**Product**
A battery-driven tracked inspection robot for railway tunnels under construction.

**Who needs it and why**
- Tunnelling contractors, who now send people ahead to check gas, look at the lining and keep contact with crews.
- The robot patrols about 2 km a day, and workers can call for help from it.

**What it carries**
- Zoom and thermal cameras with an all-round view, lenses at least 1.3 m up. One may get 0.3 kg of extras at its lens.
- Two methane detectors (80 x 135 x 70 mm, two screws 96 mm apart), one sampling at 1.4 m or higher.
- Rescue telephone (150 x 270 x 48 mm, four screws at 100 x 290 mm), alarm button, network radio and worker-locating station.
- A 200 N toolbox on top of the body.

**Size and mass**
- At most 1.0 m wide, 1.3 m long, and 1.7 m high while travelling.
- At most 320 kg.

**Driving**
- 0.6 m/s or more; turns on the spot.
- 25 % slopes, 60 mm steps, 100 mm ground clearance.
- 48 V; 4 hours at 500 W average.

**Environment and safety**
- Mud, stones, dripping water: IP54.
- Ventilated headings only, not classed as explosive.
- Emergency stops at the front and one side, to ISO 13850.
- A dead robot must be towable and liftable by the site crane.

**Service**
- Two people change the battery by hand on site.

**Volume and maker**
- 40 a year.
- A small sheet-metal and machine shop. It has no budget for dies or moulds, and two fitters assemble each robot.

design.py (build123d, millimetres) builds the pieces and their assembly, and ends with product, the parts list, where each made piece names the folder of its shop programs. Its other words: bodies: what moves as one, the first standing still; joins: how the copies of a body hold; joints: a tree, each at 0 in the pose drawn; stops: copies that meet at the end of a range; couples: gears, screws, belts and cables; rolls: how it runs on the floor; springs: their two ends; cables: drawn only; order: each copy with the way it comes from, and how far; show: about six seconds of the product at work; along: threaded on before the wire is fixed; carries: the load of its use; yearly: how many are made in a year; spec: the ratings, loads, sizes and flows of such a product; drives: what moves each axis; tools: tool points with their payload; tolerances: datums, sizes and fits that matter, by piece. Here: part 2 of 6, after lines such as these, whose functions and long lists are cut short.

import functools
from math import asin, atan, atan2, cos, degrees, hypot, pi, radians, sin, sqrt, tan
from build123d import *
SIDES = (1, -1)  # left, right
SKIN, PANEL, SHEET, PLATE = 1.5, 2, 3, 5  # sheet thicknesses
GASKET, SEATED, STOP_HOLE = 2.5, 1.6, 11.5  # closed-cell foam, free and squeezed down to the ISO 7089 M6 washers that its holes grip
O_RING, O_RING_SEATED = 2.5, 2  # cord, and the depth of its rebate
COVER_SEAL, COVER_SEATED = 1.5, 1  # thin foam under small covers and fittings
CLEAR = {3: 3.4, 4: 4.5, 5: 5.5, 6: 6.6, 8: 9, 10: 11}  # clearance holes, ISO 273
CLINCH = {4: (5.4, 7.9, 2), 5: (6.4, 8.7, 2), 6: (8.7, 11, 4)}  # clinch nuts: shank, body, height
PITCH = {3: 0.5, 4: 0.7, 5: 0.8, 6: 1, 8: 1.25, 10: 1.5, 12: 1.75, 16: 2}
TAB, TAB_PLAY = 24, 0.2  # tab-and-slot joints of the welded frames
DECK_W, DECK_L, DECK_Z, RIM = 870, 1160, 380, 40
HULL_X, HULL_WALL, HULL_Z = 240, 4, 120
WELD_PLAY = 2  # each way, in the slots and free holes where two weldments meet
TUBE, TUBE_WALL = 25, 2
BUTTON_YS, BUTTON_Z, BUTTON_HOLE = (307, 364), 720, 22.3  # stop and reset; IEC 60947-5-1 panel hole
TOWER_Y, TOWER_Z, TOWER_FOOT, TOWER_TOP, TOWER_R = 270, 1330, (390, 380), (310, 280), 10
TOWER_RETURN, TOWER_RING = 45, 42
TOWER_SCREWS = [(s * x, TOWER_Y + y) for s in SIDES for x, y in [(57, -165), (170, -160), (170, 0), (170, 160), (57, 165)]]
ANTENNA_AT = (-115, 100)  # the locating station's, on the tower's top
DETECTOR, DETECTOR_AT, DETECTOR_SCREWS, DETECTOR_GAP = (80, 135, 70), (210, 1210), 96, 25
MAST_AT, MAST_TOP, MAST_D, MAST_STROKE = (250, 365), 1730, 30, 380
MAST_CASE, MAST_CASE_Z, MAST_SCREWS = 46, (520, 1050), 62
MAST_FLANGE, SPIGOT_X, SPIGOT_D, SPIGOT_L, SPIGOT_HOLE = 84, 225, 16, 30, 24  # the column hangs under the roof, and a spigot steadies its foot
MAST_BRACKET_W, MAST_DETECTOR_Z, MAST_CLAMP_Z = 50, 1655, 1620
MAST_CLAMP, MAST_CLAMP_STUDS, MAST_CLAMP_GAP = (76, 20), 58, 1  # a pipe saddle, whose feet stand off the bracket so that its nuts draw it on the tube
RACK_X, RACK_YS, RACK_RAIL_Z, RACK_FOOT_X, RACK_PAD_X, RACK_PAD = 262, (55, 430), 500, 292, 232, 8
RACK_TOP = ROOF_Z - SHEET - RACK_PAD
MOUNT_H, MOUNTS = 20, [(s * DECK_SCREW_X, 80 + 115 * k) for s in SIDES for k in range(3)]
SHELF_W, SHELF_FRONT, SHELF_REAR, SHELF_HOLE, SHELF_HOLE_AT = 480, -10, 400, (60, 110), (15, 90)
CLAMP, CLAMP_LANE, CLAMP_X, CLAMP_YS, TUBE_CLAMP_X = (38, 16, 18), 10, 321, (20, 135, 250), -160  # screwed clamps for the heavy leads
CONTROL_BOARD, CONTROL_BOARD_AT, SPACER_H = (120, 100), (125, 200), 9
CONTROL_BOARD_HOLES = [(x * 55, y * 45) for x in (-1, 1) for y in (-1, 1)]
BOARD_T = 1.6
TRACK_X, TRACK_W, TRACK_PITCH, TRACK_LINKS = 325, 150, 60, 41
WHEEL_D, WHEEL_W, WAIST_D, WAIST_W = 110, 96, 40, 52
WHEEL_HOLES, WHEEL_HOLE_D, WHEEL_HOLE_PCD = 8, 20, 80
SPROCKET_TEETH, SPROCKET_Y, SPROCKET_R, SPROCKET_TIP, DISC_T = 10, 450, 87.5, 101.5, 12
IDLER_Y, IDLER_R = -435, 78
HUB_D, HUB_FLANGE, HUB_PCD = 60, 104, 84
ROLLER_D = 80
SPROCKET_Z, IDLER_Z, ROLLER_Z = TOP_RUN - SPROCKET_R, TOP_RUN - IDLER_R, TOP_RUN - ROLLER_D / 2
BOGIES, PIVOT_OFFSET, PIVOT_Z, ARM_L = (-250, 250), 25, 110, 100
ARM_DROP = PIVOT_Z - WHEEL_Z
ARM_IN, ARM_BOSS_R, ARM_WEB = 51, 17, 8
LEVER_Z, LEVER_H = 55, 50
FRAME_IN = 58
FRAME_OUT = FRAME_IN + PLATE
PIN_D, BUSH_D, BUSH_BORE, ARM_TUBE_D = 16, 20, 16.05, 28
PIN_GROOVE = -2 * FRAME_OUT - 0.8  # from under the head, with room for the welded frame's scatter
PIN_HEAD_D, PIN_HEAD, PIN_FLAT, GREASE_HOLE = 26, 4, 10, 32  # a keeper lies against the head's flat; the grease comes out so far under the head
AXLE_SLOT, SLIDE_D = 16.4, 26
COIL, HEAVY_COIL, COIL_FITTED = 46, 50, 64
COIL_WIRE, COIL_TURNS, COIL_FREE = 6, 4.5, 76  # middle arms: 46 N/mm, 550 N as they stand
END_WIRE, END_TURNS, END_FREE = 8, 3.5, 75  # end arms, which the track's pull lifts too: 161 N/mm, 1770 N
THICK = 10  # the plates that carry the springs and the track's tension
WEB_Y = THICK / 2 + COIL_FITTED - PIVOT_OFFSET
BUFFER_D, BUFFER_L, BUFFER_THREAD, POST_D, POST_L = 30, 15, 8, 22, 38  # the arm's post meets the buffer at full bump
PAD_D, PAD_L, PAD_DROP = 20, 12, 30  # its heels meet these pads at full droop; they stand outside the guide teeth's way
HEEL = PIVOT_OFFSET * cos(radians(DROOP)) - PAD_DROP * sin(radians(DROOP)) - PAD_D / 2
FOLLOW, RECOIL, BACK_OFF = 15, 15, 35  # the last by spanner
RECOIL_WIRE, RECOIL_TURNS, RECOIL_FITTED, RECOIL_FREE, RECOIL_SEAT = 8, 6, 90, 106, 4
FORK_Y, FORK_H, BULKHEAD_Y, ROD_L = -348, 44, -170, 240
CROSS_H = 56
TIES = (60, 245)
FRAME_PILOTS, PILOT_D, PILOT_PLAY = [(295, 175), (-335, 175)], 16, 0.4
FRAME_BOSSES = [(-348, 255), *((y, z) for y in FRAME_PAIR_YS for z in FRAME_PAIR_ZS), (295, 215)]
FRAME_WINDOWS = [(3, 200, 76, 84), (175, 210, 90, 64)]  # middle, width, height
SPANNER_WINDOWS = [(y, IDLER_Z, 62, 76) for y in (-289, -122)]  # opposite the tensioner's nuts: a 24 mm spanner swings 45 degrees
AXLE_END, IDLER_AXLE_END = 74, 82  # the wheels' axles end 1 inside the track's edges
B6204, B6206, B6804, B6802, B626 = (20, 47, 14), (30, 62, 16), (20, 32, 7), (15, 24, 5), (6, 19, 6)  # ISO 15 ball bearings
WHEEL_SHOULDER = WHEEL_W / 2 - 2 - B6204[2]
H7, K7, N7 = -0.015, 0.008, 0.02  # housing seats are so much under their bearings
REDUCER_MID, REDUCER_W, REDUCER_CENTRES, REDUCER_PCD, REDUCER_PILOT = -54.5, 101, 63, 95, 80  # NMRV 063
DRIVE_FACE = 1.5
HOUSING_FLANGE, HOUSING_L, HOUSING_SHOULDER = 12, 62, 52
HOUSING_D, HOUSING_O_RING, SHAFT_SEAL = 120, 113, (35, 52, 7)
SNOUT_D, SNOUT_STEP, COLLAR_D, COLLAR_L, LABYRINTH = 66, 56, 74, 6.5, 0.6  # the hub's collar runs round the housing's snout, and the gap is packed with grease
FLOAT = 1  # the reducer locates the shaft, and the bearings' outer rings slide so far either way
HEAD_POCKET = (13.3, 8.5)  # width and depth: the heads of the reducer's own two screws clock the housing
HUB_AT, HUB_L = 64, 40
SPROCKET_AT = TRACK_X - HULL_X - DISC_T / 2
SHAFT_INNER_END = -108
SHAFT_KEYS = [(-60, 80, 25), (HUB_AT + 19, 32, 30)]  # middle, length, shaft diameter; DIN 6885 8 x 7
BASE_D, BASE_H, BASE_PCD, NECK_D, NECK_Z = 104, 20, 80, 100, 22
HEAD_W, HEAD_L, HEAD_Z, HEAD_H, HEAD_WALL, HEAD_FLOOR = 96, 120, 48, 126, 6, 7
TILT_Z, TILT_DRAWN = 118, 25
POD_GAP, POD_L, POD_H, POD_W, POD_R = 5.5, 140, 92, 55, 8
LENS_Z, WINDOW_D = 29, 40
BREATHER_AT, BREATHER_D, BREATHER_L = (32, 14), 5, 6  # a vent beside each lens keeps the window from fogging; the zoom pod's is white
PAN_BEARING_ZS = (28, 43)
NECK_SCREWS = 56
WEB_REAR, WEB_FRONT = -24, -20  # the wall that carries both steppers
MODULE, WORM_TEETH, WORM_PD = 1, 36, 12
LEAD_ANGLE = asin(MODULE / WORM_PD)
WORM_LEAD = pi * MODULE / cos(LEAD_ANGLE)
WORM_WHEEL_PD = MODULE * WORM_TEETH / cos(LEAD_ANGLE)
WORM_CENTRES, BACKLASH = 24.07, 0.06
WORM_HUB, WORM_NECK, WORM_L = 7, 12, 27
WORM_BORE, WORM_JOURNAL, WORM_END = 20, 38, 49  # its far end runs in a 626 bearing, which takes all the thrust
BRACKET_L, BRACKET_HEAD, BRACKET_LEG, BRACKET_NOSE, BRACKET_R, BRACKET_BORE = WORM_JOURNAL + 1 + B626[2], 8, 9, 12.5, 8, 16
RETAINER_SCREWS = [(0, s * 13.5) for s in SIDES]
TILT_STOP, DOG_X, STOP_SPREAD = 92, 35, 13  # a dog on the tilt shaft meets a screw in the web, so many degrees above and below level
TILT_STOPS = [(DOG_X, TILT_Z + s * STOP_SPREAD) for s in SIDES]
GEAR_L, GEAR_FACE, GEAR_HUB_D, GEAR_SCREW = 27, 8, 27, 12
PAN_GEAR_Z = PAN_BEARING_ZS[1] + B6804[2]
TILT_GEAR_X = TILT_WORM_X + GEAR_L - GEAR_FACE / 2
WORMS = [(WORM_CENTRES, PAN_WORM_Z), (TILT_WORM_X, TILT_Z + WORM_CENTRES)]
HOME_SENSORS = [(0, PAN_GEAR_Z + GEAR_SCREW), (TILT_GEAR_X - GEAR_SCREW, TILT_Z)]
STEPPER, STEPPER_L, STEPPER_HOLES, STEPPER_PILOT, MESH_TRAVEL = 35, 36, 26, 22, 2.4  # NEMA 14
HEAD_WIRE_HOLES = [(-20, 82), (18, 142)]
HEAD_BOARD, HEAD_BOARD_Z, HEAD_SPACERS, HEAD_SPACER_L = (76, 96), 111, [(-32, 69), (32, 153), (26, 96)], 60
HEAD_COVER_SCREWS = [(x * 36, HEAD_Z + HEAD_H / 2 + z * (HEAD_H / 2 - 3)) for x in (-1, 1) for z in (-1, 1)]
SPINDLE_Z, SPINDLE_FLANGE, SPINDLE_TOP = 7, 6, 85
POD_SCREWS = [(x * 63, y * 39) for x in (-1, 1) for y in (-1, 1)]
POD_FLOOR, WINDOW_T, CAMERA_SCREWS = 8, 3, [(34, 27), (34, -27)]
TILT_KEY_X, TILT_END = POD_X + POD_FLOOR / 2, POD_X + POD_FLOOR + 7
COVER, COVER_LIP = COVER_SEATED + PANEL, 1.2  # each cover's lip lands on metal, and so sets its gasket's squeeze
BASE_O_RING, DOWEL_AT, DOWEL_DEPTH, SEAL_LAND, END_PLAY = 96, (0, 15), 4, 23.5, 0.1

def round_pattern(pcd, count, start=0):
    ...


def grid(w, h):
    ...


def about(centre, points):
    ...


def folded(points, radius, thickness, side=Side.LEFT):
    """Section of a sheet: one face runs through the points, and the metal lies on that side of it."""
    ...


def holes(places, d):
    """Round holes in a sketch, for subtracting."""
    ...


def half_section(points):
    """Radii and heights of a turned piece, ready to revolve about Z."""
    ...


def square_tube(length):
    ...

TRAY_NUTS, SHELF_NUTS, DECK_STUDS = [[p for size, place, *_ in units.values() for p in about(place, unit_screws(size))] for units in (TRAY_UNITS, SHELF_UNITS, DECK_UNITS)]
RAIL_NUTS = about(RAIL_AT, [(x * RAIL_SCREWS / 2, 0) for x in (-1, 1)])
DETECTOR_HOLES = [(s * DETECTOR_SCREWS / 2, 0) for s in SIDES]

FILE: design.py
def make_tower_top():
    with BuildPart() as top:
        with BuildSketch():
            RectangleRounded(*TOWER_TOP, TOWER_R)
            Circle(15, mode=Mode.SUBTRACT)
            add(holes(round_pattern(BASE_PCD, 4, 45), CLEAR[6]), mode=Mode.SUBTRACT)
            add(holes([ANTENNA_AT], BUTTON_HOLE), mode=Mode.SUBTRACT)
        extrude(amount=SHEET)
    return top.part


def tower_foot_outline(inset):
    with BuildSketch() as outline:
        with Locations((0, TOWER_Y)):
            RectangleRounded(TOWER_FOOT[0] - 2 * inset, TOWER_FOOT[1] - 2 * inset, TOWER_R - inset)
            RectangleRounded(TOWER_FOOT[0] - 2 * TOWER_RING, TOWER_FOOT[1] - 2 * TOWER_RING, 20, mode=Mode.SUBTRACT)
    return outline.sketch


def make_tower_foot():
    with BuildPart() as foot:
        extrude(tower_foot_outline(SKIN + 0.35) - holes(TOWER_SCREWS, CLINCH[6][0]), amount=SHEET)
    return foot.part


def make_tower_gasket():
    with BuildPart() as gasket:
        extrude(tower_foot_outline(0) - holes(TOWER_SCREWS, STOP_HOLE), amount=GASKET)
    return gasket.part


def make_detector_bridge():
    """A channel that is welded on the tower by its edges, so that no screw goes through the wall"""
    with BuildPart() as bridge:
        extrude(Plane.YZ * folded([(30, 0), (30, DETECTOR_GAP), (-30, DETECTOR_GAP), (-30, 0)], 2 * PANEL, PANEL), amount=DETECTOR_SCREWS / 2 + 9, both=True)
        extrude(holes(DETECTOR_HOLES, CLINCH[5][0]), amount=DETECTOR_GAP, mode=Mode.SUBTRACT)
    return bridge.part


def make_mast_gasket():
    with BuildPart() as gasket:
        with BuildSketch():
            RectangleRounded(MAST_FLANGE, MAST_FLANGE, 11)
            RectangleRounded(MAST_CASE + 0.4, MAST_CASE + 0.4, 8, mode=Mode.SUBTRACT)
            add(holes(grid(MAST_SCREWS, MAST_SCREWS), STOP_HOLE), mode=Mode.SUBTRACT)
        extrude(amount=GASKET)
    return gasket.part


def make_mast_spigot():
    """Its cone finds the grommet as the roof is lowered."""
    r, bore = SPIGOT_D / 2, CLEAR[8] / 2
    with BuildPart() as spigot:
        revolve(half_section([(bore, 0), (r, 0), (r, SPIGOT_L - 4), (r - 1.5, SPIGOT_L), (bore, SPIGOT_L)]), Axis.Z)
    return spigot.part


MAST_TOP_SCREWS = [(0, s * 9.5) for s in SIDES]


MAST_CLAMP_HOLES = [(s * MAST_CLAMP_STUDS / 2, 0) for s in SIDES]


def make_mast_bracket():
    """An angle that carries the detector. It is screwed on the mast's top, z = 0, and its leg lies along the tube, to which a saddle clamps it."""
    x, drop, clamp, neck = MAST_D / 2 + SHEET, MAST_DETECTOR_Z - MAST_TOP, MAST_CLAMP_Z - MAST_TOP, MAST_BRACKET_W / 2
    ear, knee = DETECTOR_SCREWS / 2 + 9, drop + 40
    half = [(neck, knee), (ear, drop + 10), (ear, drop - 10), (MAST_CLAMP[0] / 2, clamp - MAST_CLAMP[1] / 2)]
    with BuildPart() as bracket:
        extrude(Plane.XZ * folded([(x, knee), (x, SHEET), (-MAST_D / 2, SHEET)], 2 * SHEET, SHEET), amount=neck, both=True)
        with BuildSketch(Plane.YZ.offset(x)):
            Polygon(*[(-y, z) for y, z in half], *reversed(half), align=None)
            fillet(vertices().filter_by_position(Axis.Y, 2 * clamp, knee - 1), 6)
            add(holes(about((0, drop), DETECTOR_HOLES), CLINCH[5][0]), mode=Mode.SUBTRACT)
            add(holes(about((0, clamp), MAST_CLAMP_HOLES), 4), mode=Mode.SUBTRACT)
        extrude(amount=-SHEET)
        with Locations((MAST_D / 2, 0, 0)):
            Box(4 * SHEET, 22, 4 * SHEET, mode=Mode.SUBTRACT)  # the bend is cut away over the tube's edge
        extrude(holes(MAST_TOP_SCREWS, CLEAR[4]), amount=SHEET, mode=Mode.SUBTRACT)
    return bracket.part


# ---------------------------------------------------------------- Inner frame

POST_Z = DECK_Z + PLATE


def make_rack_post():
    return square_tube(RACK_TOP - POST_Z)


def make_rack_beam():
    return square_tube(2 * RACK_X - TUBE)


def make_rack_rail():
    return square_tube(RACK_YS[1] - RACK_YS[0] - TUBE)


def make_rack_foot():
    with BuildPart() as foot:
        with BuildSketch():
            with Locations((12, 0)):
                RectangleRounded(60, 36, 4)
            add(holes([(RACK_FOOT_X - RACK_X, 0)], CLEAR[6]), mode=Mode.SUBTRACT)
        extrude(amount=PLATE)
    return foot.part


def make_rack_pad():
    with BuildPart() as pad:
        with BuildSketch():
            RectangleRounded(32, 18, 3)
            Circle(3, mode=Mode.SUBTRACT)
        extrude(amount=RACK_PAD)
    return pad.part


def make_rack_tab():
    """Drawn from the mast's spigot; its straight edge is welded to the rail."""
    reach = RACK_X - TUBE / 2 - SPIGOT_X
    with BuildPart() as tab:
        with BuildSketch():
            Polygon((-22, -22), (reach, -32), (reach, 32), (-22, 22), align=None)
            fillet(vertices().group_by(Axis.X)[0], 12)
            Circle(SPIGOT_HOLE / 2, mode=Mode.SUBTRACT)
        extrude(amount=PLATE)
    return tab.part


def shelf_hole(grow):
    with BuildSketch() as hole:
        RectangleRounded(SHELF_HOLE[0] + 2 * grow, SHELF_HOLE[1] + 2 * grow, 20 + grow)
    return hole.sketch


def make_equipment_plate():
    with BuildPart() as plate:
        with BuildSketch():
            with Locations((0, (SHELF_FRONT + SHELF_REAR) / 2)):
                RectangleRounded(SHELF_W, SHELF_REAR - SHELF_FRONT, 10)
            add(Pos(*SHELF_HOLE_AT) * shelf_hole(0), mode=Mode.SUBTRACT)
            add(holes(MOUNTS, CLEAR[6]), mode=Mode.SUBTRACT)
            add(holes(SHELF_NUTS + RAIL_NUTS, CLINCH[4][0]), mode=Mode.SUBTRACT)
            add(holes(about(CONTROL_BOARD_AT, CONTROL_BOARD_HOLES), 4.2), mode=Mode.SUBTRACT)
        extrude(amount=SHEET)
    return plate.part


def circuit_board(size, screws):
    with BuildPart() as board:
        with BuildSketch():
            Rectangle(*size)
            add(holes(screws, 3.2), mode=Mode.SUBTRACT)
        extrude(amount=BOARD_T)
    return board.part


def make_control_board():
    return circuit_board(CONTROL_BOARD, CONTROL_BOARD_HOLES)


# ---------------------------------------------------------------- Running gear

SPRING_Z = PIVOT_Z + LEVER_Z
PAD_PLACES = [(c, PIVOT_Z - PAD_DROP) for c in BOGIES]
KEEPER_PLACES = [*((c, PIVOT_Z) for c in BOGIES), (PIVOT_OFFSET, ROLLER_Z)]
PIN_PLACES = [*((c + way * PIVOT_OFFSET, PIVOT_Z) for c in BOGIES for way in (-1, 1)), (0, ROLLER_Z)]
WHEEL_HOLE_PLACES = round_pattern(WHEEL_HOLE_PCD, WHEEL_HOLES, 180 / WHEEL_HOLES)


def make_frame_plate():
    """One of the two sides of a track frame, drawn in y and z."""
    belly, back, prong = 140, 280, 36
    lugs = [p for c in BOGIES for p in [(c - 85, belly), (c - 40, 68), (c + 40, 68), (c + 85, belly)]]
    nose = IDLER_Y - 45
    with BuildPart() as plate:
        with BuildSketch():
            Polygon(*lugs, (lugs[-1][0], back), (70, back), (30, ROLLER_Z + 18), (-30, ROLLER_Z + 18), (-70, back), (-360, back),
                    (nose, IDLER_Z + prong), (nose, IDLER_Z - prong), (-400, IDLER_Z - prong), align=None)
            fillet(vertices(), 10)
            with Locations((nose, IDLER_Z)):
                SlotCenterToCenter(2 * (IDLER_Y + BACK_OFF - nose), SLIDE_D + 0.6, mode=Mode.SUBTRACT)
            for y, z, w, h in FRAME_WINDOWS + SPANNER_WINDOWS:
                with Locations((y, z)):
                    RectangleRounded(w, h, 10, mode=Mode.SUBTRACT)
            for places, d in [(PIN_PLACES, PIN_D), (PAD_PLACES, CLEAR[8]), (KEEPER_PLACES, 6), (FRAME_BOSSES, 20.2), (FRAME_PILOTS[:1], PILOT_D + PILOT_PLAY)]:
                add(holes(places, d), mode=Mode.SUBTRACT)
            with Locations(FRAME_PILOTS[1]):
                SlotCenterToCenter(2 * WELD_PLAY, PILOT_D + PILOT_PLAY, mode=Mode.SUBTRACT)
            with Locations(*[(y, IDLER_Z) for y in TIES]):
                Rectangle(PLATE + TAB_PLAY, TAB + TAB_PLAY, mode=Mode.SUBTRACT)
            with Locations((BULKHEAD_Y + THICK / 2, IDLER_Z), *[(c, SPRING_Z) for c in BOGIES]):
                Rectangle(THICK + TAB_PLAY, TAB + TAB_PLAY, mode=Mode.SUBTRACT)
        extrude(amount=PLATE)
    return plate.part


def cross_plate(half, height, thickness, hole):
    """A plate between two cheeks, with a tab through each."""
    with BuildPart() as plate:
        with BuildSketch():
            Rectangle(2 * half, height)
            Rectangle(2 * (half + PLATE), TAB)
            Circle(hole / 2, mode=Mode.SUBTRACT)
        extrude(amount=thickness)
    return plate.part


def make_frame_web():
    return cross_plate(FRAME_IN, CROSS_H, PLATE, 32)


def make_spring_web():
    """Tapped for one buffer's stud, on whose end the other buffer sits as a lock nut."""
    return cross_plate(FRAME_IN, CROSS_H, THICK, 8)


def make_bulkhead():
    return cross_plate(FRAME_IN, CROSS_H, THICK, 17)


def make_frame_boss():
    """Its spigot locates it in the frame's plate, and its face, z = 0, lies on the hull's wall."""
    length = TRACK_X - FRAME_OUT - HULL_X
    with BuildPart() as boss:
        revolve(half_section([(5, 0), (17.5, 0), (18, 0.5), (18, length), (10, length), (10, length + 3.5), (9.5, length + 4), (5, length + 4)]), Axis.Z)
    return boss.part


def make_arm_cheek():
    """Drawn from the pivot, the wheel toward +x. The heel under the pivot meets the rebound pad."""
    back, top = WEB_Y + ARM_WEB + 8, LEVER_Z + LEVER_H / 2 + 2
    with BuildPart() as cheek:
        with BuildSketch():
            Polygon((-ARM_BOSS_R, -10), (-HEEL, -20), (-HEEL, -PAD_DROP - 12), (12, -PAD_DROP - 12), (45, -ARM_DROP - 1), (ARM_L - 26, -ARM_DROP - 16),
                    (ARM_L + 22, -ARM_DROP - 16), (ARM_L + 22, -ARM_DROP + 16), (back, 36), (back, top), (WEB_Y - 12, top), (-ARM_BOSS_R, 16), align=None)
            fillet(vertices(), 7)
            Circle((BUSH_D + 4.2) / 2, mode=Mode.SUBTRACT)
            with Locations((ARM_L, -ARM_DROP - 15)):
                SlotCenterToCenter(30, AXLE_SLOT, rotation=90, mode=Mode.SUBTRACT)
            with Locations((WEB_Y + ARM_WEB / 2, LEVER_Z)):
                Rectangle(ARM_WEB + TAB_PLAY, TAB + TAB_PLAY, mode=Mode.SUBTRACT)
        extrude(amount=PLATE)
    return cheek.part


def make_arm_web():
    return cross_plate(ARM_IN, LEVER_H, ARM_WEB, 12.2)


def make_arm_tube():
    end, seat, pilot = ARM_IN + PLATE, BUSH_D / 2, BUSH_D / 2 + 2
    half = [(ARM_TUBE_D / 2, ARM_IN), (pilot, ARM_IN), (pilot, end - 0.4), (pilot - 0.4, end), (seat + 0.4, end), (seat, end - 0.4)]
    with BuildPart() as tube:
        revolve(half_section(half + [(r, -z) for r, z in reversed(half)]), Axis.Z)
    return tube.part


def make_spring_spigot():
    """Its collar centres the spring, and its post runs inside the coil to the buffer."""
    pilot, r = 1 - ARM_WEB, POST_D / 2
    with BuildPart() as spigot:
        revolve(half_section([(0, pilot), (5.5, pilot), (6, pilot + 0.5), (6, 0), (15.5, 0), (15.5, 4), (r, 7), (r, POST_L - 1), (r - 3, POST_L), (0, POST_L)]), Axis.Z)
    return spigot.part


def make_pivot_bush():
    """Pressed in the arm's tube, 0.05 tight, which closes its bore to 16; its flange runs 0.5 clear of the frame, inside an O-ring."""
    r, bore, flange = BUSH_D / 2 + 0.025, BUSH_BORE / 2, FRAME_IN - ARM_IN - PLATE - 0.5
    with BuildPart() as bush:
        revolve(half_section([(bore, -20), (r - 0.4, -20), (r, -19), (r, 0), (13, 0), (13, flange), (bore + 0.4, flange), (bore, flange - 0.4)]), Axis.Z)
    return bush.part


def make_frame_pin():
    """Pivot and roller pin, 0.08 under its holes; z = 0 is under the head. The groove is for a DIN 6799 12 clip, the M6 for a DIN 71412 nipple."""
    r, clip, head = PIN_D / 2 - 0.04, PIN_GROOVE, PIN_HEAD_D / 2
    with BuildPart() as pin:
        revolve(half_section([(0, clip - 5), (r - 1, clip - 5), (r, clip - 4), (r, clip - 1.35), (6, clip - 1.35), (6, clip), (r, clip), (r, 0),
                              (head, 0), (head, PIN_HEAD - 0.5), (head - 0.5, PIN_HEAD), (0, PIN_HEAD)]), Axis.Z)
        add(Pos(0, 0, PIN_HEAD) * tapped_hole(6, 8, drilled=PIN_HEAD + GREASE_HOLE + 3), mode=Mode.SUBTRACT)
        extrude(Plane.YZ * holes([(0, -GREASE_HOLE)], 3), amount=PIN_D, mode=Mode.SUBTRACT)
        split(bisect_by=Plane.YZ.offset(PIN_FLAT), keep=Keep.BOTTOM)
    return pin.part


def make_pin_keeper():
    """It lies between the flats of two pins' heads, so that neither turns in the frame."""
    with BuildPart() as keeper:
        with BuildSketch():
            RectangleRounded(2 * (PIVOT_OFFSET - PIN_FLAT - TAB_PLAY), 22, 2)
            Circle(CLEAR[6] / 2, mode=Mode.SUBTRACT)
        extrude(amount=PLATE)
    return keeper.part


def make_road_wheel():
    """Two treads with a waist that clears the guide teeth, and the sprocket at full bump. The seats take 6204 bearings."""
    r, end, seat = WHEEL_D / 2, WHEEL_W / 2, (B6204[1] - N7) / 2
    half = [(WAIST_D / 2, WAIST_W / 2), (r - 1.5, WAIST_W / 2), (r, WAIST_W / 2 + 1.5), (r, end - 2), (r - 2, end), (seat + 1, end), (seat, end - 1), (seat, WHEEL_SHOULDER), (15.5, WHEEL_SHOULDER)]
    with BuildPart() as wheel:
        revolve(half_section(half + [(x, -z) for x, z in reversed(half)]), Axis.Z)
        extrude(holes(WHEEL_HOLE_PLACES, WHEEL_HOLE_D), amount=end, both=True, mode=Mode.SUBTRACT)
    return wheel.part


def turned_axle(end):
    """Seats 20 k6 beside a collar, M16 at each end."""
    half = [(12.5, WHEEL_SHOULDER), (10, WHEEL_SHOULDER), (10, ARM_IN - 1.1), (9.4, ARM_IN - 0.5), (8, ARM_IN - 0.5), (8, end - 1.5), (6.5, end), (0, end)]
    with BuildPart() as axle:
        revolve(half_section(half + [(r, -z) for r, z in reversed(half)]), Axis.Z)
    return axle.part


def make_wheel_axle():
    return turned_axle(AXLE_END)


def make_idler_axle():
    """Longer, for the slide bushes."""
    return turned_axle(IDLER_AXLE_END)


def make_top_roller():
    r, end, bore = ROLLER_D / 2, FRAME_IN - 1, PIN_D / 2 + 0.1
    half = [(15, WAIST_W / 2), (r - 1.5, WAIST_W / 2), (r, WAIST_W / 2 + 1.5), (r, WHEEL_W / 2 - 2), (r - 2, WHEEL_W / 2), (15, WHEEL_W / 2), (15, end), (bore + 0.6, end), (bore, end - 0.6)]
    with BuildPart() as roller:
        revolve(half_section(half + [(x, -z) for x, z in reversed(half)]), Axis.Z)
    return roller.part


def make_idler_hub():
    r, end, seat, face = HUB_D / 2, WHEEL_W / 2, (B6204[1] - N7) / 2, -DISC_T / 2
    half = [(r, end - 1), (r - 1, end), (seat + 1, end), (seat, end - 1), (seat, WHEEL_SHOULDER), (19, WHEEL_SHOULDER)]
    flange = [(r, face - 12), (HUB_FLANGE / 2 - 1, face - 12), (HUB_FLANGE / 2, face - 11), (HUB_FLANGE / 2, face), (r, face)]
    with BuildPart() as hub:
        revolve(half_section(half + [(x, -z) for x, z in reversed(half)] + flange), Axis.Z)
        extrude(Plane.XY.offset(face) * holes(round_pattern(HUB_PCD, 6, 30), 8), amount=-12, mode=Mode.SUBTRACT)
    return hub.part


def disc_holes():
    """Pilot, bolt holes and windows of the sprocket and the idler."""
    return holes([(0, 0)], HUB_D + 0.3) + holes(round_pattern(HUB_PCD, 6, 30), CLEAR[8]) + holes(round_pattern(108, 6), 22)


def make_idler_disc():
    with BuildPart() as disc:
        with BuildSketch():
            Circle(IDLER_R)
            add(disc_holes(), mode=Mode.SUBTRACT)
        extrude(amount=DISC_T)
    return disc.part


def make_sprocket():
    """The track's steel cores lie on the root circle, and the teeth go through its holes."""
    with BuildPart() as sprocket:
        with BuildSketch():
            Circle(SPROCKET_R)
            with PolarLocations(0, SPROCKET_TEETH):
                Polygon((SPROCKET_R - 3, -13.5), (SPROCKET_TIP, -6), (SPROCKET_TIP, 6), (SPROCKET_R - 3, 13.5), align=None)
            fillet([v for v in vertices() if hypot(v.X, v.Y) > SPROCKET_TIP], 4)
            add(disc_holes(), mode=Mode.SUBTRACT)
        extrude(amount=DISC_T)
    return sprocket.part


def make_fork_cheek():
    """Drawn from the idler's axle, whose slot is open toward the bow."""
    web = FORK_Y - IDLER_Y
    with BuildPart() as cheek:
        with BuildSketch():
            with Locations((-18, 0)):
                RectangleRounded(18 + web + THICK + 8, FORK_H, 6, align=(Align.MIN, Align.CENTER))
            with Locations((-15, 0)):
                SlotCenterToCenter(30, AXLE_SLOT, mode=Mode.SUBTRACT)
            with Locations((web + THICK / 2, 0)):
                Rectangle(THICK + TAB_PLAY, TAB + TAB_PLAY, mode=Mode.SUBTRACT)
        extrude(amount=PLATE)
    return cheek.part


def make_fork_web():
    return cross_plate(ARM_IN, FORK_H, THICK, 16)


def make_slide_bush():
    """Clamped on the idler's axle, it slides in the frame's slot."""
    r = SLIDE_D / 2
    with BuildPart() as bush:
        revolve(half_section([(8.15, 0), (r - 0.4, 0), (r, 0.4), (r, 7.6), (r - 0.4, 8), (8.15, 8)]), Axis.Z)
    return bush.part


def make_recoil_seat():
    """Two of these guide the recoil spring, and meet at the end of its travel."""
    end = RECOIL_SEAT + (RECOIL_FITTED - RECOIL) / 2
    with BuildPart() as seat:
        revolve(half_section([(8.5, 0), (HEAVY_COIL / 2 - 0.5, 0), (HEAVY_COIL / 2, 0.5), (HEAVY_COIL / 2, RECOIL_SEAT), (16, RECOIL_SEAT), (16, RECOIL_SEAT + 10), (13, RECOIL_SEAT + 16), (13, end - 1), (12, end), (8.5, end)]), Axis.Z)
    return seat.part


def coil(outer, wire, length):
    with BuildPart() as spring:
        with BuildSketch():
            Circle(outer / 2)
            Circle(outer / 2 - wire, mode=Mode.SUBTRACT)
        extrude(amount=length)
    return spring.part


def make_arm_spring():
    return coil(COIL, COIL_WIRE, COIL_FITTED)


def make_end_spring():
    return coil(HEAVY_COIL, END_WIRE, COIL_FITTED)


def make_recoil_spring():
    return coil(HEAVY_COIL, RECOIL_WIRE, RECOIL_FITTED)


# ---------------------------------------------------------------- Track drives; z = 0 is the outside of the hull wall


REDUCER_HOLES, REDUCER_SCREWS = round_pattern(REDUCER_PCD, 4, 45), round_pattern(REDUCER_PCD, 2)


def make_bearing_housing():
    """The recess centres it on the reducer's 80 h8 pilot; seats for two 6206 bearings, an O-ring, and a 35 x 52 x 7 seal against a shoulder."""
    pilot, seat, r, rebate = REDUCER_PILOT / 2 + 0.02, (B6206[1] - H7) / 2, HOUSING_D / 2, HOUSING_O_RING / 2
    seal, floor, end, snout = SHAFT_SEAL[1] / 2, HOUSING_L - SHAFT_SEAL[2], HOUSING_SHOULDER + FLOAT, SNOUT_D / 2
    with BuildPart() as housing:
        revolve(half_section([(pilot + 0.5, 0), (rebate, 0), (rebate, O_RING_SEATED), (r, O_RING_SEATED), (r, HOUSING_FLANGE - 1), (r - 1, HOUSING_FLANGE),
                              (38, HOUSING_FLANGE), (38, SNOUT_STEP), (snout, SNOUT_STEP), (snout, HOUSING_L - 1), (snout - 1, HOUSING_L), (seal + 0.6, HOUSING_L),
                              (seal, HOUSING_L - 0.6), (seal, floor), (seal - 3, floor), (seal - 3, end), (seat, end), (seat, 3), (seat + 1, 2), (pilot, 2), (pilot, 0.5)]), Axis.Z)
        extrude(holes(REDUCER_HOLES, CLEAR[8]), amount=HOUSING_FLANGE, mode=Mode.SUBTRACT)
        with BuildSketch():
            with PolarLocations(REDUCER_PCD / 2 - 3, 2):
                SlotCenterToCenter(6, HEAD_POCKET[0])
        extrude(amount=HEAD_POCKET[1], mode=Mode.SUBTRACT)
    return housing.part


def make_drive_shaft():
    """25 for the reducer's H8 bore, 30 k6 for the bearings, a 35 seal land (55 HRC, hard-chromed), 30 for the hub; M10 in each end."""
    inner, outer, r, hub = SHAFT_INNER_END, HUB_AT + HUB_L - 1, 12.48, 14.98
    with BuildPart() as shaft:
        revolve(half_section([(0, inner), (r - 1, inner), (r, inner + 1), (r, DRIVE_FACE + 1), (14.2, DRIVE_FACE + 1), (15, DRIVE_FACE + 1.8), (15, HOUSING_SHOULDER), (17.5, HOUSING_SHOULDER),
                              (17.5, HUB_AT - 1.5), (16.8, HUB_AT), (hub, HUB_AT), (hub, outer - 1), (hub - 1, outer), (0, outer)]), Axis.Z)
        for end in (Pos(0, 0, outer), Pos(0, 0, inner) * Rot(180, 0, 0)):
            add(end * tapped_hole(10, 24), mode=Mode.SUBTRACT)
        for middle, length, d in SHAFT_KEYS:
            with BuildSketch(Plane.YZ.offset(d / 2 - 4)):
                with Locations((0, middle)):
                    SlotOverall(length, 8, rotation=90)
            extrude(amount=5, mode=Mode.SUBTRACT)
    return shaft.part


def tapped_hole(d, depth, drilled=0):
    """A blind thread down from z = 0, with its core hole at least three pitches deeper, and the drill's point."""
    core, end = (d - PITCH[d]) / 2, -max(depth + 3 * PITCH[d], drilled)
    with BuildPart() as hole:
        revolve(half_section([(0, 0), (d / 2, 0), (d / 2, -depth), (core, -depth), (core, end), (0, end - core * tan(radians(20)))]), Axis.Z)
    return hole.part


def sleeve(bore, outside, length):
    with BuildPart() as ring:
        revolve(half_section([(bore / 2, 0), (outside / 2 - 0.3, 0), (outside / 2, 0.3), (outside / 2, length - 0.3), (outside / 2 - 0.3, length), (bore / 2, length)]), Axis.Z)
    return ring.part


def make_drive_spacer():
    return sleeve(30.2, 37, HOUSING_SHOULDER - DRIVE_FACE - 2 * B6206[2])

def make_axle_spacer():
    """Carries the axle nut's pull from the cheek to the bearing's inner ring."""
    return sleeve(20.1, 28, ARM_IN - WHEEL_SHOULDER - B6204[2])


def make_sprocket_hub():
    """Its collar shields the shaft's seal from what the track throws."""
    flange, r, bore, collar = SPROCKET_AT - HUB_AT, HUB_D / 2, SNOUT_D / 2 + LABYRINTH, COLLAR_D / 2
    with BuildPart() as hub:
        revolve(half_section([(15.5, 0), (bore, 0), (bore, 0.5 - COLLAR_L), (bore + 0.5, -COLLAR_L), (collar, -COLLAR_L), (collar, 0),
                              (HUB_FLANGE / 2 - 1, 0), (HUB_FLANGE / 2, 1), (HUB_FLANGE / 2, flange), (r, flange), (r, HUB_L - 1), (r - 1, HUB_L), (15.5, HUB_L), (15, HUB_L - 0.5), (15, 0.5)]), Axis.Z)
        extrude(holes(round_pattern(HUB_PCD, 6, 30), 8), amount=flange, mode=Mode.SUBTRACT)
        with BuildSketch():
            Rectangle(18.3, 8, align=(Align.MIN, Align.CENTER))  # DIN 6885 keyway
        extrude(amount=HUB_L, mode=Mode.SUBTRACT)
    return hub.part


def make_end_washer():
    with BuildPart() as washer:
        with BuildSketch():
            Circle(21)
            Circle(CLEAR[10] / 2, mode=Mode.SUBTRACT)
        extrude(amount=PLATE)
    return washer.part


# ---------------------------------------------------------------- Camera head


def make_pan_base():
    """The spindle goes in from below; the boss carries the V-ring and the lower bearing's inner ring."""
    r, top, recess, rebate, boss = BASE_D / 2, PAN_BEARING_ZS[0], SPINDLE_Z + SPINDLE_FLANGE, BASE_O_RING / 2, SEAL_LAND / 2
    with BuildPart() as base:
        revolve(half_section([(20.5, 0), (rebate, 0), (rebate, O_RING_SEATED), (r, O_RING_SEATED), (r, BASE_H - 1.5), (r - 1.5, BASE_H),
                              (boss, BASE_H), (boss, top), (10, top), (10, recess + 0.4), (10.4, recess), (20.5, recess)]), Axis.Z)
        with Locations((*DOWEL_AT, recess)):
            Cylinder(1.5, DOWEL_DEPTH + 0.5, align=(Align.CENTER, Align.CENTER, Align.MIN), mode=Mode.SUBTRACT)
        with Locations((*DOWEL_AT, recess + DOWEL_DEPTH + 0.5)):
            Cone(1.5, 0, 0.9, align=(Align.CENTER, Align.CENTER, Align.MIN), mode=Mode.SUBTRACT)
        for x, y in round_pattern(BASE_PCD, 4, 45):
            add(Pos(x, y) * Rot(180, 0, 0) * tapped_hole(6, 13), mode=Mode.SUBTRACT)
    return base.part


SLIP_RING_SCREWS = [(s * 15, 0) for s in SIDES]


def make_pan_spindle():
    """Hollow for the slip ring: a press seat 0.04 tight in the base, where a dowel takes the torque; 20 for two 6804 bearings and the wheel, M20 x 1 on top."""
    neck, seat = SPINDLE_Z + SPINDLE_FLANGE, PAN_BEARING_ZS[0]
    with BuildPart() as spindle:
        revolve(half_section([(6.5, SPINDLE_Z), (20, SPINDLE_Z), (20, neck), (10.02, neck), (10.02, seat - 0.5), (10, seat), (10, SPINDLE_TOP - 0.7), (9.3, SPINDLE_TOP), (6.5, SPINDLE_TOP)]), Axis.Z)
        extrude(Plane.XY.offset(SPINDLE_Z) * holes([*SLIP_RING_SCREWS, DOWEL_AT], 3), amount=SPINDLE_FLANGE, mode=Mode.SUBTRACT)
        with Locations((0, 10, PAN_GEAR_Z + GEAR_SCREW)):
            Box(12, 1, 8, mode=Mode.SUBTRACT)  # flat for the set screw
    return spindle.part


def make_pan_neck():
    r, top, seat = NECK_D / 2, HEAD_Z + 2, (B6804[1] - K7) / 2
    with BuildPart() as neck:
        revolve(half_section([(19, NECK_Z), (r - 1, NECK_Z), (r, NECK_Z + 1), (r, HEAD_Z - 2), (r - 2, HEAD_Z), (21.97, HEAD_Z), (21.97, top - 0.4), (21.57, top), (seat + 0.4, top), (seat, top - 0.4),
                              (seat, PAN_BEARING_ZS[0] - END_PLAY), (13.5, PAN_BEARING_ZS[0] - END_PLAY), (13.5, NECK_Z + 3.5), (19, NECK_Z + 3.5)]), Axis.Z)
        with Locations(Plane.XY.offset(NECK_Z).rotated((180, 0, 0))):
            with Locations(*grid(NECK_SCREWS, NECK_SCREWS)):
                CounterBoreHole(CLEAR[4] / 2, 4, 6.5, depth=HEAD_Z - NECK_Z)
    return neck.part


def make_pan_spacer():
    """Its flange centres it in the neck until the spindle is through."""
    bore, r, flange, end = 10.05, SEAL_LAND / 2, B6804[1] / 2 - 0.25, PAN_BEARING_ZS[1] - PAN_BEARING_ZS[0] - B6804[2]
    half = [(bore, 0.4), (bore + 0.4, 0), (r, 0), (r, 2), (flange, 2)]
    with BuildPart() as spacer:
        revolve(half_section(half + [(x, end - z) for x, z in reversed(half)]), Axis.Z)
    return spacer.part


def make_tilt_spacer():
    """Carries the V-ring; z = 0 lies on the pod, and the step bears on the bearing's inner ring alone."""
    r, step = SEAL_LAND / 2, POD_GAP - 0.8
    with BuildPart() as spacer:
        revolve(half_section([(7.55, 0), (r - 0.3, 0), (r, 0.3), (r, step), (8.9, step), (8.9, POD_GAP), (7.55, POD_GAP)]), Axis.Z)
    return spacer.part


def head_outline(inset=0):
    """The housing as seen along y."""
    with BuildSketch() as outline:
        with Locations((0, HEAD_Z + HEAD_H / 2)):
            RectangleRounded(HEAD_W - 2 * inset, HEAD_H - 2 * inset, 6 - inset)
    return outline.sketch


def head_room(wall, radius):
    with BuildSketch() as room:
        with Locations((0, HEAD_Z + HEAD_H / 2)):
            RectangleRounded(HEAD_W - 2 * wall, HEAD_H - 2 * HEAD_FLOOR, radius)
    return room.sketch


GEAR_ROOM, MOTOR_ROOM = (HEAD_WALL, 8.5), (3.5, 5.5)  # side wall, corner radius
STEPPER_SCREWS = [p for worm in WORMS for p in about(worm, grid(STEPPER_HOLES, STEPPER_HOLES))]
BRACKET_SCREWS = [(x, z) for x, z in STEPPER_SCREWS if x > WORMS[0][0] or z > WORMS[1][1]]  # the two away from each wheel go on into the worm's bracket


def make_head_housing():
    """A block pocketed from both ends: gears and board ahead of the web, steppers behind it."""
    half = HEAD_L / 2
    with BuildPart() as housing:
        extrude(Plane.XZ * head_outline(), amount=half, both=True)
        extrude(Plane.XZ.offset(-WEB_FRONT) * head_room(*GEAR_ROOM), amount=WEB_FRONT - half, mode=Mode.SUBTRACT)
        extrude(Plane.XZ.offset(-WEB_REAR) * head_room(*MOTOR_ROOM), amount=half + WEB_REAR, mode=Mode.SUBTRACT)
        with BuildSketch(Plane.XZ.offset(-WEB_FRONT)):
            for (x, z), way in zip(WORMS, (0, 90)):  # each stepper slides into mesh along its slot
                with Locations(Pos(x, z) * Rot(0, 0, way) * Pos(MESH_TRAVEL / 2, 0)):
                    SlotCenterToCenter(MESH_TRAVEL, STEPPER_PILOT + 0.1)
            add(holes(STEPPER_SCREWS, 3))
            add(holes(BRACKET_SCREWS, CLEAR[3]))
            add(holes(TILT_STOPS, 4))
            add(holes(HEAD_WIRE_HOLES, 12))
            add(holes(HEAD_SPACERS, 3))
            add(holes(HOME_SENSORS, 5))
        extrude(amount=WEB_FRONT - WEB_REAR, mode=Mode.SUBTRACT)
        for s in SIDES:
            with Locations(Plane((s * HEAD_W / 2, 0, TILT_Z), z_dir=(s, 0, 0))):
                CounterBoreHole(10.5, (B6802[1] - K7) / 2, B6802[2] + END_PLAY, depth=HEAD_WALL)
            for x, z in HEAD_COVER_SCREWS:
                add(Plane((x, s * half, z), z_dir=(0, s, 0)) * tapped_hole(3, 7), mode=Mode.SUBTRACT)
        with Locations(Plane.XY.offset(HEAD_Z).rotated((180, 0, 0))):
            CounterBoreHole(14, 22, 2, depth=HEAD_FLOOR)
        extrude(Plane.XY.offset(HEAD_Z) * holes(grid(NECK_SCREWS, NECK_SCREWS), 4), amount=HEAD_FLOOR, mode=Mode.SUBTRACT)
    return housing.part


def lipped_cover(outline, screws):
    with BuildPart() as cover:
        extrude(outline() - holes(screws, CLEAR[3]), amount=COVER)
        extrude(outline(COVER_LIP), amount=COVER_SEATED, mode=Mode.SUBTRACT)
    return cover.part


def make_head_cover():
    return lipped_cover(head_outline, HEAD_COVER_SCREWS)


def make_head_gasket():
    """It runs inside the screws, which stand in its notches."""
    with BuildPart() as gasket:
        with BuildSketch():
            add(head_outline(COVER_LIP) - head_room(*GEAR_ROOM))
            with Locations(*[(x, z + (1 if z > TILT_Z else -1)) for x, z in HEAD_COVER_SCREWS]):
                SlotCenterToCenter(2, CLEAR[3], rotation=90, mode=Mode.SUBTRACT)
        extrude(amount=COVER_SEAL)
    return gasket.part


HEAD_BOARD_HOLES = [(x, z - HEAD_BOARD_Z) for x, z in HEAD_SPACERS]


def make_head_board():
    return circuit_board(HEAD_BOARD, HEAD_BOARD_HOLES)


def gear_outline():
    """Involute teeth of the worm wheel, one of them on +x."""
    r = WORM_WHEEL_PD / 2
    base, tip, root = r * cos(radians(20)), r + MODULE, r - 1.25 * MODULE
    involute = lambda radius: sqrt((radius / base) ** 2 - 1) - atan(sqrt((radius / base) ** 2 - 1))
    half = lambda radius: (pi * r / WORM_TEETH - BACKLASH) / (2 * r) + involute(r) - involute(max(radius, base + 1e-6))
    with BuildSketch() as outline:
        with BuildLine():
            for k in range(WORM_TEETH):
                on = lambda radius, way, tooth=k: Vector(radius, 0).rotate(Axis.Z, 360 * tooth / WORM_TEETH + way * degrees(half(radius)))
                ThreePointArc(on(root, -1), on(r, -1), on(tip, -1))
                Line(on(tip, -1), on(tip, 1))
                ThreePointArc(on(tip, 1), on(r, 1), on(root, 1))
                Line(on(root, 1), on(root, -1, k + 1))
        make_face()
    return outline.sketch


GEAR_BORE = [(10.715, 0), (10.015, 0.7), (10.015, GEAR_L - 0.7), (10.715, GEAR_L)]  # 20 with 0.03 of play, and its lead-ins


def make_worm_wheel():
    """Right-hand helical teeth. The set screw is on +y; the home magnet, on -x, meets its sensor when the cameras look straight down."""
    start = GEAR_L - GEAR_FACE
    twist = degrees(GEAR_FACE * tan(LEAD_ANGLE) / (WORM_WHEEL_PD / 2))
    with BuildPart() as wheel:
        revolve(half_section([(0, 0), (11.75, 0), (11.75, 1), (GEAR_HUB_D / 2, 2), (GEAR_HUB_D / 2, start), (0, start)]), Axis.Z)
        add(Solid.extrude_linear_with_rotation((Pos(0, 0, start) * Rot(0, 0, -twist / 2) * gear_outline()).face(), (0, 0, start), (0, 0, GEAR_FACE), twist))
        revolve(half_section([(0, 0), *GEAR_BORE, (0, GEAR_L)]), Axis.Z, mode=Mode.SUBTRACT)
        extrude(Plane.XZ * holes([(0, GEAR_SCREW)], 4), amount=-GEAR_HUB_D / 2, mode=Mode.SUBTRACT)
        extrude(Plane.YZ.offset(-GEAR_HUB_D / 2) * holes([(0, GEAR_SCREW)], 4.1), amount=2, mode=Mode.SUBTRACT)
    return wheel.part


WORM_CORE = [(4.25, WORM_L), (4.25, WORM_JOURNAL), (3, WORM_JOURNAL), (3, WORM_END - 0.6), (2.4, WORM_END), (0, WORM_END),
             (0, WORM_BORE + 2.9), (2.4, WORM_BORE + 2), (2.4, WORM_BORE), (2.5, WORM_BORE)]  # journal and blind bore


def make_worm_bracket():
    """An angle that stands on the web, z = 0, with its leg on +x of the worm, and carries the worm's bearing."""
    half = STEPPER / 2
    with BuildPart() as bracket:
        with BuildSketch():
            with Locations((half, 0)):
                RectangleRounded(half + BRACKET_NOSE, STEPPER, BRACKET_R, align=(Align.MAX, Align.CENTER))
        extrude(amount=BRACKET_L)
        with Locations((half - BRACKET_LEG, 0, 0)):
            Box(STEPPER, STEPPER, BRACKET_L - BRACKET_HEAD, align=(Align.MAX, Align.CENTER, Align.MIN), mode=Mode.SUBTRACT)
        with Locations((0, 0, BRACKET_L)):
            CounterBoreHole(BRACKET_BORE / 2, (B626[1] - H7) / 2, B626[2], depth=BRACKET_HEAD)
        extrude(Plane.XY.offset(BRACKET_L) * holes(RETAINER_SCREWS, 3), amount=-BRACKET_HEAD, mode=Mode.SUBTRACT)
        for s in SIDES:
            add(Pos(STEPPER_HOLES / 2, s * STEPPER_HOLES / 2) * Rot(180, 0, 0) * tapped_hole(3, 9), mode=Mode.SUBTRACT)
    return bracket.part


def make_bearing_retainer():
    with BuildPart() as retainer:
        with BuildSketch():
            SlotOverall(STEPPER, 2 * BRACKET_NOSE, rotation=90)
            add(holes([(0, 0)], BRACKET_BORE) + holes(RETAINER_SCREWS, CLEAR[3]), mode=Mode.SUBTRACT)
        extrude(amount=PANEL)
    return retainer.part


def make_worm():
    """One right-hand start with flanks of 20 degrees, on the stepper's 5 mm shaft; the journal ends in M6."""
    r = WORM_PD / 2
    tip, root, flank = r + MODULE, r - 1.25 * MODULE, tan(radians(20))
    gap = lambda radius: WORM_LEAD / 4 + (radius - r) * flank
    first = WORM_NECK - WORM_LEAD
    groove = half_section([(root, first - gap(root)), (tip + 0.3, first - gap(tip + 0.3)), (tip + 0.3, first + gap(tip + 0.3)), (root, first + gap(root))])
    turn = sweep(groove, Helix(WORM_LEAD, WORM_LEAD, r, center=(0, 0, first)), is_frenet=True)
    with BuildPart() as worm:
        revolve(half_section([(2.5, 0), (r, 0), (r, WORM_HUB), (root - 0.25, WORM_HUB), (root - 0.25, WORM_NECK), (tip - 1, WORM_NECK), (tip, WORM_NECK + 1),
                              (tip, WORM_L - 1), (tip - 1, WORM_L), *WORM_CORE]), Axis.Z)
        for k in range(7):
            add(Pos(0, 0, k * WORM_LEAD) * turn, mode=Mode.SUBTRACT)
        extrude(Plane.YZ * holes([(0, WORM_HUB / 2)], 3), amount=r, mode=Mode.SUBTRACT)
    return worm.part


TILT_WINDOW = (15, 26, 7)  # middle, length and width of the cables' way into the tilt shaft


def make_tilt_shaft():
    """Bright bar 20 h9, hollow, with 15 for the 6802 bearings and the pods, and M15 x 1 at each end. Keyways, flats and window face +x."""
    inner = HEAD_W / 2 - B6802[2]
    half = [(10, inner - 1.8), (9.6, inner - 1.4), (8.75, inner - 1.4), (8.75, inner), (7.5, inner), (7.5, TILT_END - 0.7), (6.8, TILT_END), (4, TILT_END)]
    with BuildPart() as shaft:
        revolve(half_section(half + [(r, -z) for r, z in reversed(half)]), Axis.Z)
        with BuildSketch(Plane.YZ.offset(7.5 - 1.8)):
            with Locations(*[(0, s * TILT_KEY_X) for s in SIDES]):
                SlotOverall(7, 3, rotation=90)
        extrude(amount=2, mode=Mode.SUBTRACT)
        with BuildSketch(Plane.YZ.offset(1)):
            with Locations((0, TILT_WINDOW[0])):
                SlotOverall(TILT_WINDOW[1], TILT_WINDOW[2], rotation=90)
        extrude(amount=10, mode=Mode.SUBTRACT)
        with Locations((10, 0, TILT_GEAR_X - GEAR_SCREW), (10, 0, DOG_X)):
            Box(1, 12, 8, mode=Mode.SUBTRACT)
        extrude(Plane.YZ * holes([(0, DOG_X)], 4), amount=10, mode=Mode.SUBTRACT)
    return shaft.part


def pod_room():
    with BuildSketch() as room:
        with Locations((-1, 0)):
            RectangleRounded(POD_L - 8, POD_H - 6, 24)
    return room.sketch


def pod_outline(inset=0):
    with BuildSketch() as outline:
        RectangleRounded(POD_L - 2 * inset, POD_H - 2 * inset, POD_R - inset)
    return outline.sketch


def make_camera_pod():
    """Looks along +x; z runs outward along the tilt axis."""
    with BuildPart() as pod:
        extrude(pod_outline(), amount=POD_W)
        extrude(Plane.XY.offset(POD_FLOOR) * pod_room(), amount=POD_W, mode=Mode.SUBTRACT)
        with BuildSketch():
            Circle(7.515)
            Rectangle(8.9, 3, align=(Align.MIN, Align.CENTER))  # DIN 6885 keyway
        extrude(amount=POD_FLOOR, mode=Mode.SUBTRACT)
        with Locations(Plane((POD_L / 2, 0, LENS_Z), z_dir=(1, 0, 0))):
            CounterBoreHole(WINDOW_D / 2 - 3, WINDOW_D / 2 + 0.2, WINDOW_T, depth=8)
        extrude(Plane.YZ.offset(POD_L / 2) * holes([BREATHER_AT], BREATHER_D), amount=-2 * BREATHER_L, mode=Mode.SUBTRACT)
        for x, y in POD_SCREWS:
            add(Pos(x, y, POD_W) * tapped_hole(3, 7), mode=Mode.SUBTRACT)
        for x, y in CAMERA_SCREWS:
            add(Pos(x, y, POD_FLOOR) * tapped_hole(3, 5), mode=Mode.SUBTRACT)
    return pod.part


def make_pod_cover():
    return lipped_cover(pod_outline, POD_SCREWS)


def make_pod_gasket():
    with BuildPart() as gasket:
        extrude(pod_outline(COVER_LIP) - pod_room() - holes(POD_SCREWS, CLEAR[3]), amount=COVER_SEAL)
    return gasket.part


# ---------------------------------------------------------------- Standard parts

CAP_HEAD = {3: 5.5, 4: 7, 5: 8.5, 6: 10, 8: 13, 10: 16}
BUTTON_HEAD = {3: 5.7, 4: 7.6, 5: 9.5, 6: 10.5, 8: 14}
ACROSS_FLATS = {4: 7, 6: 10, 10: 16, 16: 24}


def shank(d, length):
    tip = min(0.12 * d, 0.6)
    return [(0, -length), (d / 2 - tip, -length), (d / 2, tip - length), (d / 2, 0)]


def socket_screw(d, length, head, key):
    with BuildPart() as screw:
        revolve(half_section(shank(d, length) + head), Axis.Z)
        with BuildSketch(Plane.XY.offset(head[-1][1])):
            RegularPolygon(key / 2, 6, major_radius=False)
        extrude(amount=-0.35 * d, mode=Mode.SUBTRACT)
    return screw.part


def make_cap_screw(d, length):
    r = CAP_HEAD[d] / 2
    return socket_screw(d, length, [(r, 0), (r, 0.9 * d), (r - 0.1 * d, d), (0, d)], 0.8 * d)


def make_button_screw(d, length):
    r, h = BUTTON_HEAD[d] / 2, 0.55 * d
    return socket_screw(d, length, [(r, 0), (r, 0.15 * h), (0.9 * r, 0.4 * h), (0.45 * r, h), (0, h)], 0.6 * d)


def make_set_screw(d, length):
    return socket_screw(d, length, [(0, 0)], d / 2)


def hexagon(flats, height, bore=0):
    with BuildPart() as prism:
        with BuildSketch():
            RegularPolygon(flats / 2, 6, major_radius=False)
        extrude(amount=height)
        r, c = flats / 2, 0.09 * flats
        revolve(half_section([(bore / 2, 0), (r, 0), (r + c, 0.7 * c), (r + c, height - 0.7 * c), (r, height), (bore / 2, height)]), Axis.Z, mode=Mode.INTERSECT)
    return prism.part


def make_hex_bolt(d, length):
    with BuildPart() as bolt:
        revolve(half_section(shank(d, length) + [(0, 0)]), Axis.Z)
        add(hexagon(ACROSS_FLATS[d], 0.64 * d))
    return bolt.part


def make_nut(d, height):
    return hexagon(ACROSS_FLATS[d], height, d)


def make_axle_nut():
    with BuildPart() as nut:
        add(hexagon(24, 8, 16))
        revolve(half_section([(8, 8), (11.3, 8), (9.6, 12.4), (8, 12.4)]), Axis.Z)
    return nut.part


def make_ring(bore, outside, height):
    """A washer, a round nut or a seal."""
    with BuildPart() as ring:
        with BuildSketch():
            Circle(outside / 2)
            if bore:
                Circle(bore / 2, mode=Mode.SUBTRACT)
        extrude(amount=height)
    return ring.part


def make_slotted_nut(bore, outside, height):
    with BuildPart() as nut:
        add(make_ring(bore, outside, height))
        with PolarLocations(outside / 2, 4):
            Box(4, 4, 2 * height, mode=Mode.SUBTRACT)
    return nut.part


def make_clinch_nut(d):
    neck, body, height = CLINCH[d]
    with BuildPart() as nut:
        revolve(half_section([(d / 2, -0.9), (neck / 2, -0.9), (neck / 2, 0), (body / 2, 0), (body / 2, height), (d / 2, height)]), Axis.Z)
    return nut.part


def make_threaded_rod(d, length):
    with BuildPart() as rod:
        revolve(half_section(shank(d, length) + [(0, 0)]), Axis.Z)
    return rod.part


def make_stud(d, length):
    with BuildPart() as stud:
        revolve(half_section([(0, 0), (d / 2, 0), (d / 2, length - 0.5), (d / 2 - 0.45, length), (0, length)]), Axis.Z)
    return stud.part


def make_e_clip():
    with BuildPart() as clip:
        with BuildSketch():
            Circle(11.5)
            Circle(6, mode=Mode.SUBTRACT)
            Rectangle(12, 10.4, align=(Align.MIN, Align.CENTER), mode=Mode.SUBTRACT)
        extrude(amount=1.3)
    return clip.part


def ball_track(size, play=0):
    """The ring that a bearing's balls run round in."""
    bore, outside, width = size
    with BuildPart() as track:
        with Locations((0, 0, width / 2)):
            Torus((bore + outside) / 4, 0.14 * (outside - bore) + play)
    return track.part


def make_bearing_inner(size, floating=False):
    """Where the outer ring floats in its seat, only the balls in this groove hold it along the shaft; the others' grooves are left out"""
    bore, outside, width = size
    with BuildPart() as ring:
        add(make_ring(bore, bore + 0.32 * (outside - bore), width))
        if floating:
            add(ball_track(size, 0.08), mode=Mode.SUBTRACT)
    return ring.part


def make_bearing_outer(size, floating=False):
    """The outer ring with its balls and seals, which stand back from its faces."""
    bore, outside, width = size
    inner, land = (bore + 0.32 * (outside - bore)) / 2 + 0.05, (outside - 0.32 * (outside - bore)) / 2
    with BuildPart() as ring:
        revolve(half_section([(inner, 0.3), (land, 0.3), (land, 0), (outside / 2, 0), (outside / 2, width), (land, width), (land, width - 0.3), (inner, width - 0.3)]), Axis.Z)
        if floating:
            add(ball_track(size))
    return ring.part


def make_key(width, height, length):
    with BuildPart() as key:
        with BuildSketch():
            SlotOverall(length, width)
        extrude(amount=height)
    return key.part


def make_v_ring(shaft, lip, height):
    r = 0.97 * shaft / 2
    with BuildPart() as seal:
        revolve(half_section([(r, 0), (r + 3, 0), (r + 3, 0.4 * height), (lip / 2, height - 0.6), (lip / 2, height), (lip / 2 - 1, height), (r, 0.55 * height)]), Axis.Z)
    return seal.part


def make_o_ring(bore):
    with BuildPart() as ring:
        Torus((bore + O_RING) / 2, O_RING / 2)
    return ring.part


def make_dowel(d, length):
    with BuildPart() as dowel:
        extrude(holes([(0, 0)], d), amount=length)
        chamfer(dowel.edges().filter_by(GeomType.CIRCLE), 0.1 * d)
    return dowel.part


def make_grommet(bore, hole, wall):
    r, groove, lip = bore / 2, hole / 2, 1.5
    with BuildPart() as grommet:
        revolve(half_section([(r, -lip), (groove + lip - 0.5, -lip), (groove + lip, 0), (groove, 0), (groove, wall), (groove + lip, wall), (groove + lip - 0.5, wall + lip), (r, wall + lip)]), Axis.Z)
    return grommet.part


def make_edge_trim():
    """A rubber U section round the cables' hole in the equipment plate, whose top is z = 0."""
    with BuildPart() as trim:
        extrude(Plane.XY.offset(1.5) * (shelf_hole(5) - shelf_hole(-1.5)), amount=-SHEET - 3)
        extrude(shelf_hole(5) - shelf_hole(0), amount=-SHEET, mode=Mode.SUBTRACT)
    return trim.part


def make_cable_saddle():
    """Six cables lie side by side along x."""
    with BuildPart() as saddle:
        with BuildSketch():
            RectangleRounded(28, 42, 3)
        extrude(amount=2)
        with Locations((0, 0, 6)):
            Box(10, 36, 12)
            Box(10, 32, 8, mode=Mode.SUBTRACT)
    return saddle.part


def make_cable_clamp(d):
    """Two leads lie along y, one each side of its screw; both halves are drawn as one"""
    length, width, height = CLAMP
    with BuildPart() as clamp:
        with BuildSketch(Plane.XZ):
            with Locations((0, height / 2)):
                RectangleRounded(length, height, 2)
            add(holes([(s * CLAMP_LANE, height / 2) for s in SIDES], d), mode=Mode.SUBTRACT)
        extrude(amount=width / 2, both=True)
        extrude(holes([(0, 0)], CLEAR[4]), amount=height, mode=Mode.SUBTRACT)
    return clamp.part


def make_pipe_saddle():
    """The pipe lies along y on z = 0."""
    (length, width), r, foot = MAST_CLAMP, MAST_D / 2, MAST_CLAMP_GAP
    with BuildPart() as saddle:
        with BuildSketch(Plane.XZ):
            with Locations((0, foot)):
                Rectangle(length, PANEL, align=(Align.CENTER, Align.MIN))
            for radius, mode in [(r + PANEL, Mode.ADD), (r, Mode.SUBTRACT)]:
                with Locations((0, r)):
                    Circle(radius, mode=mode)
                    Rectangle(2 * radius, r, align=(Align.CENTER, Align.MAX), mode=mode)
            split(bisect_by=Plane.XZ.offset(-foot), keep=Keep.BOTTOM)
        extrude(amount=width / 2, both=True)
        extrude(holes(MAST_CLAMP_HOLES, CLEAR[4]), amount=r, mode=Mode.SUBTRACT)
    return saddle.part
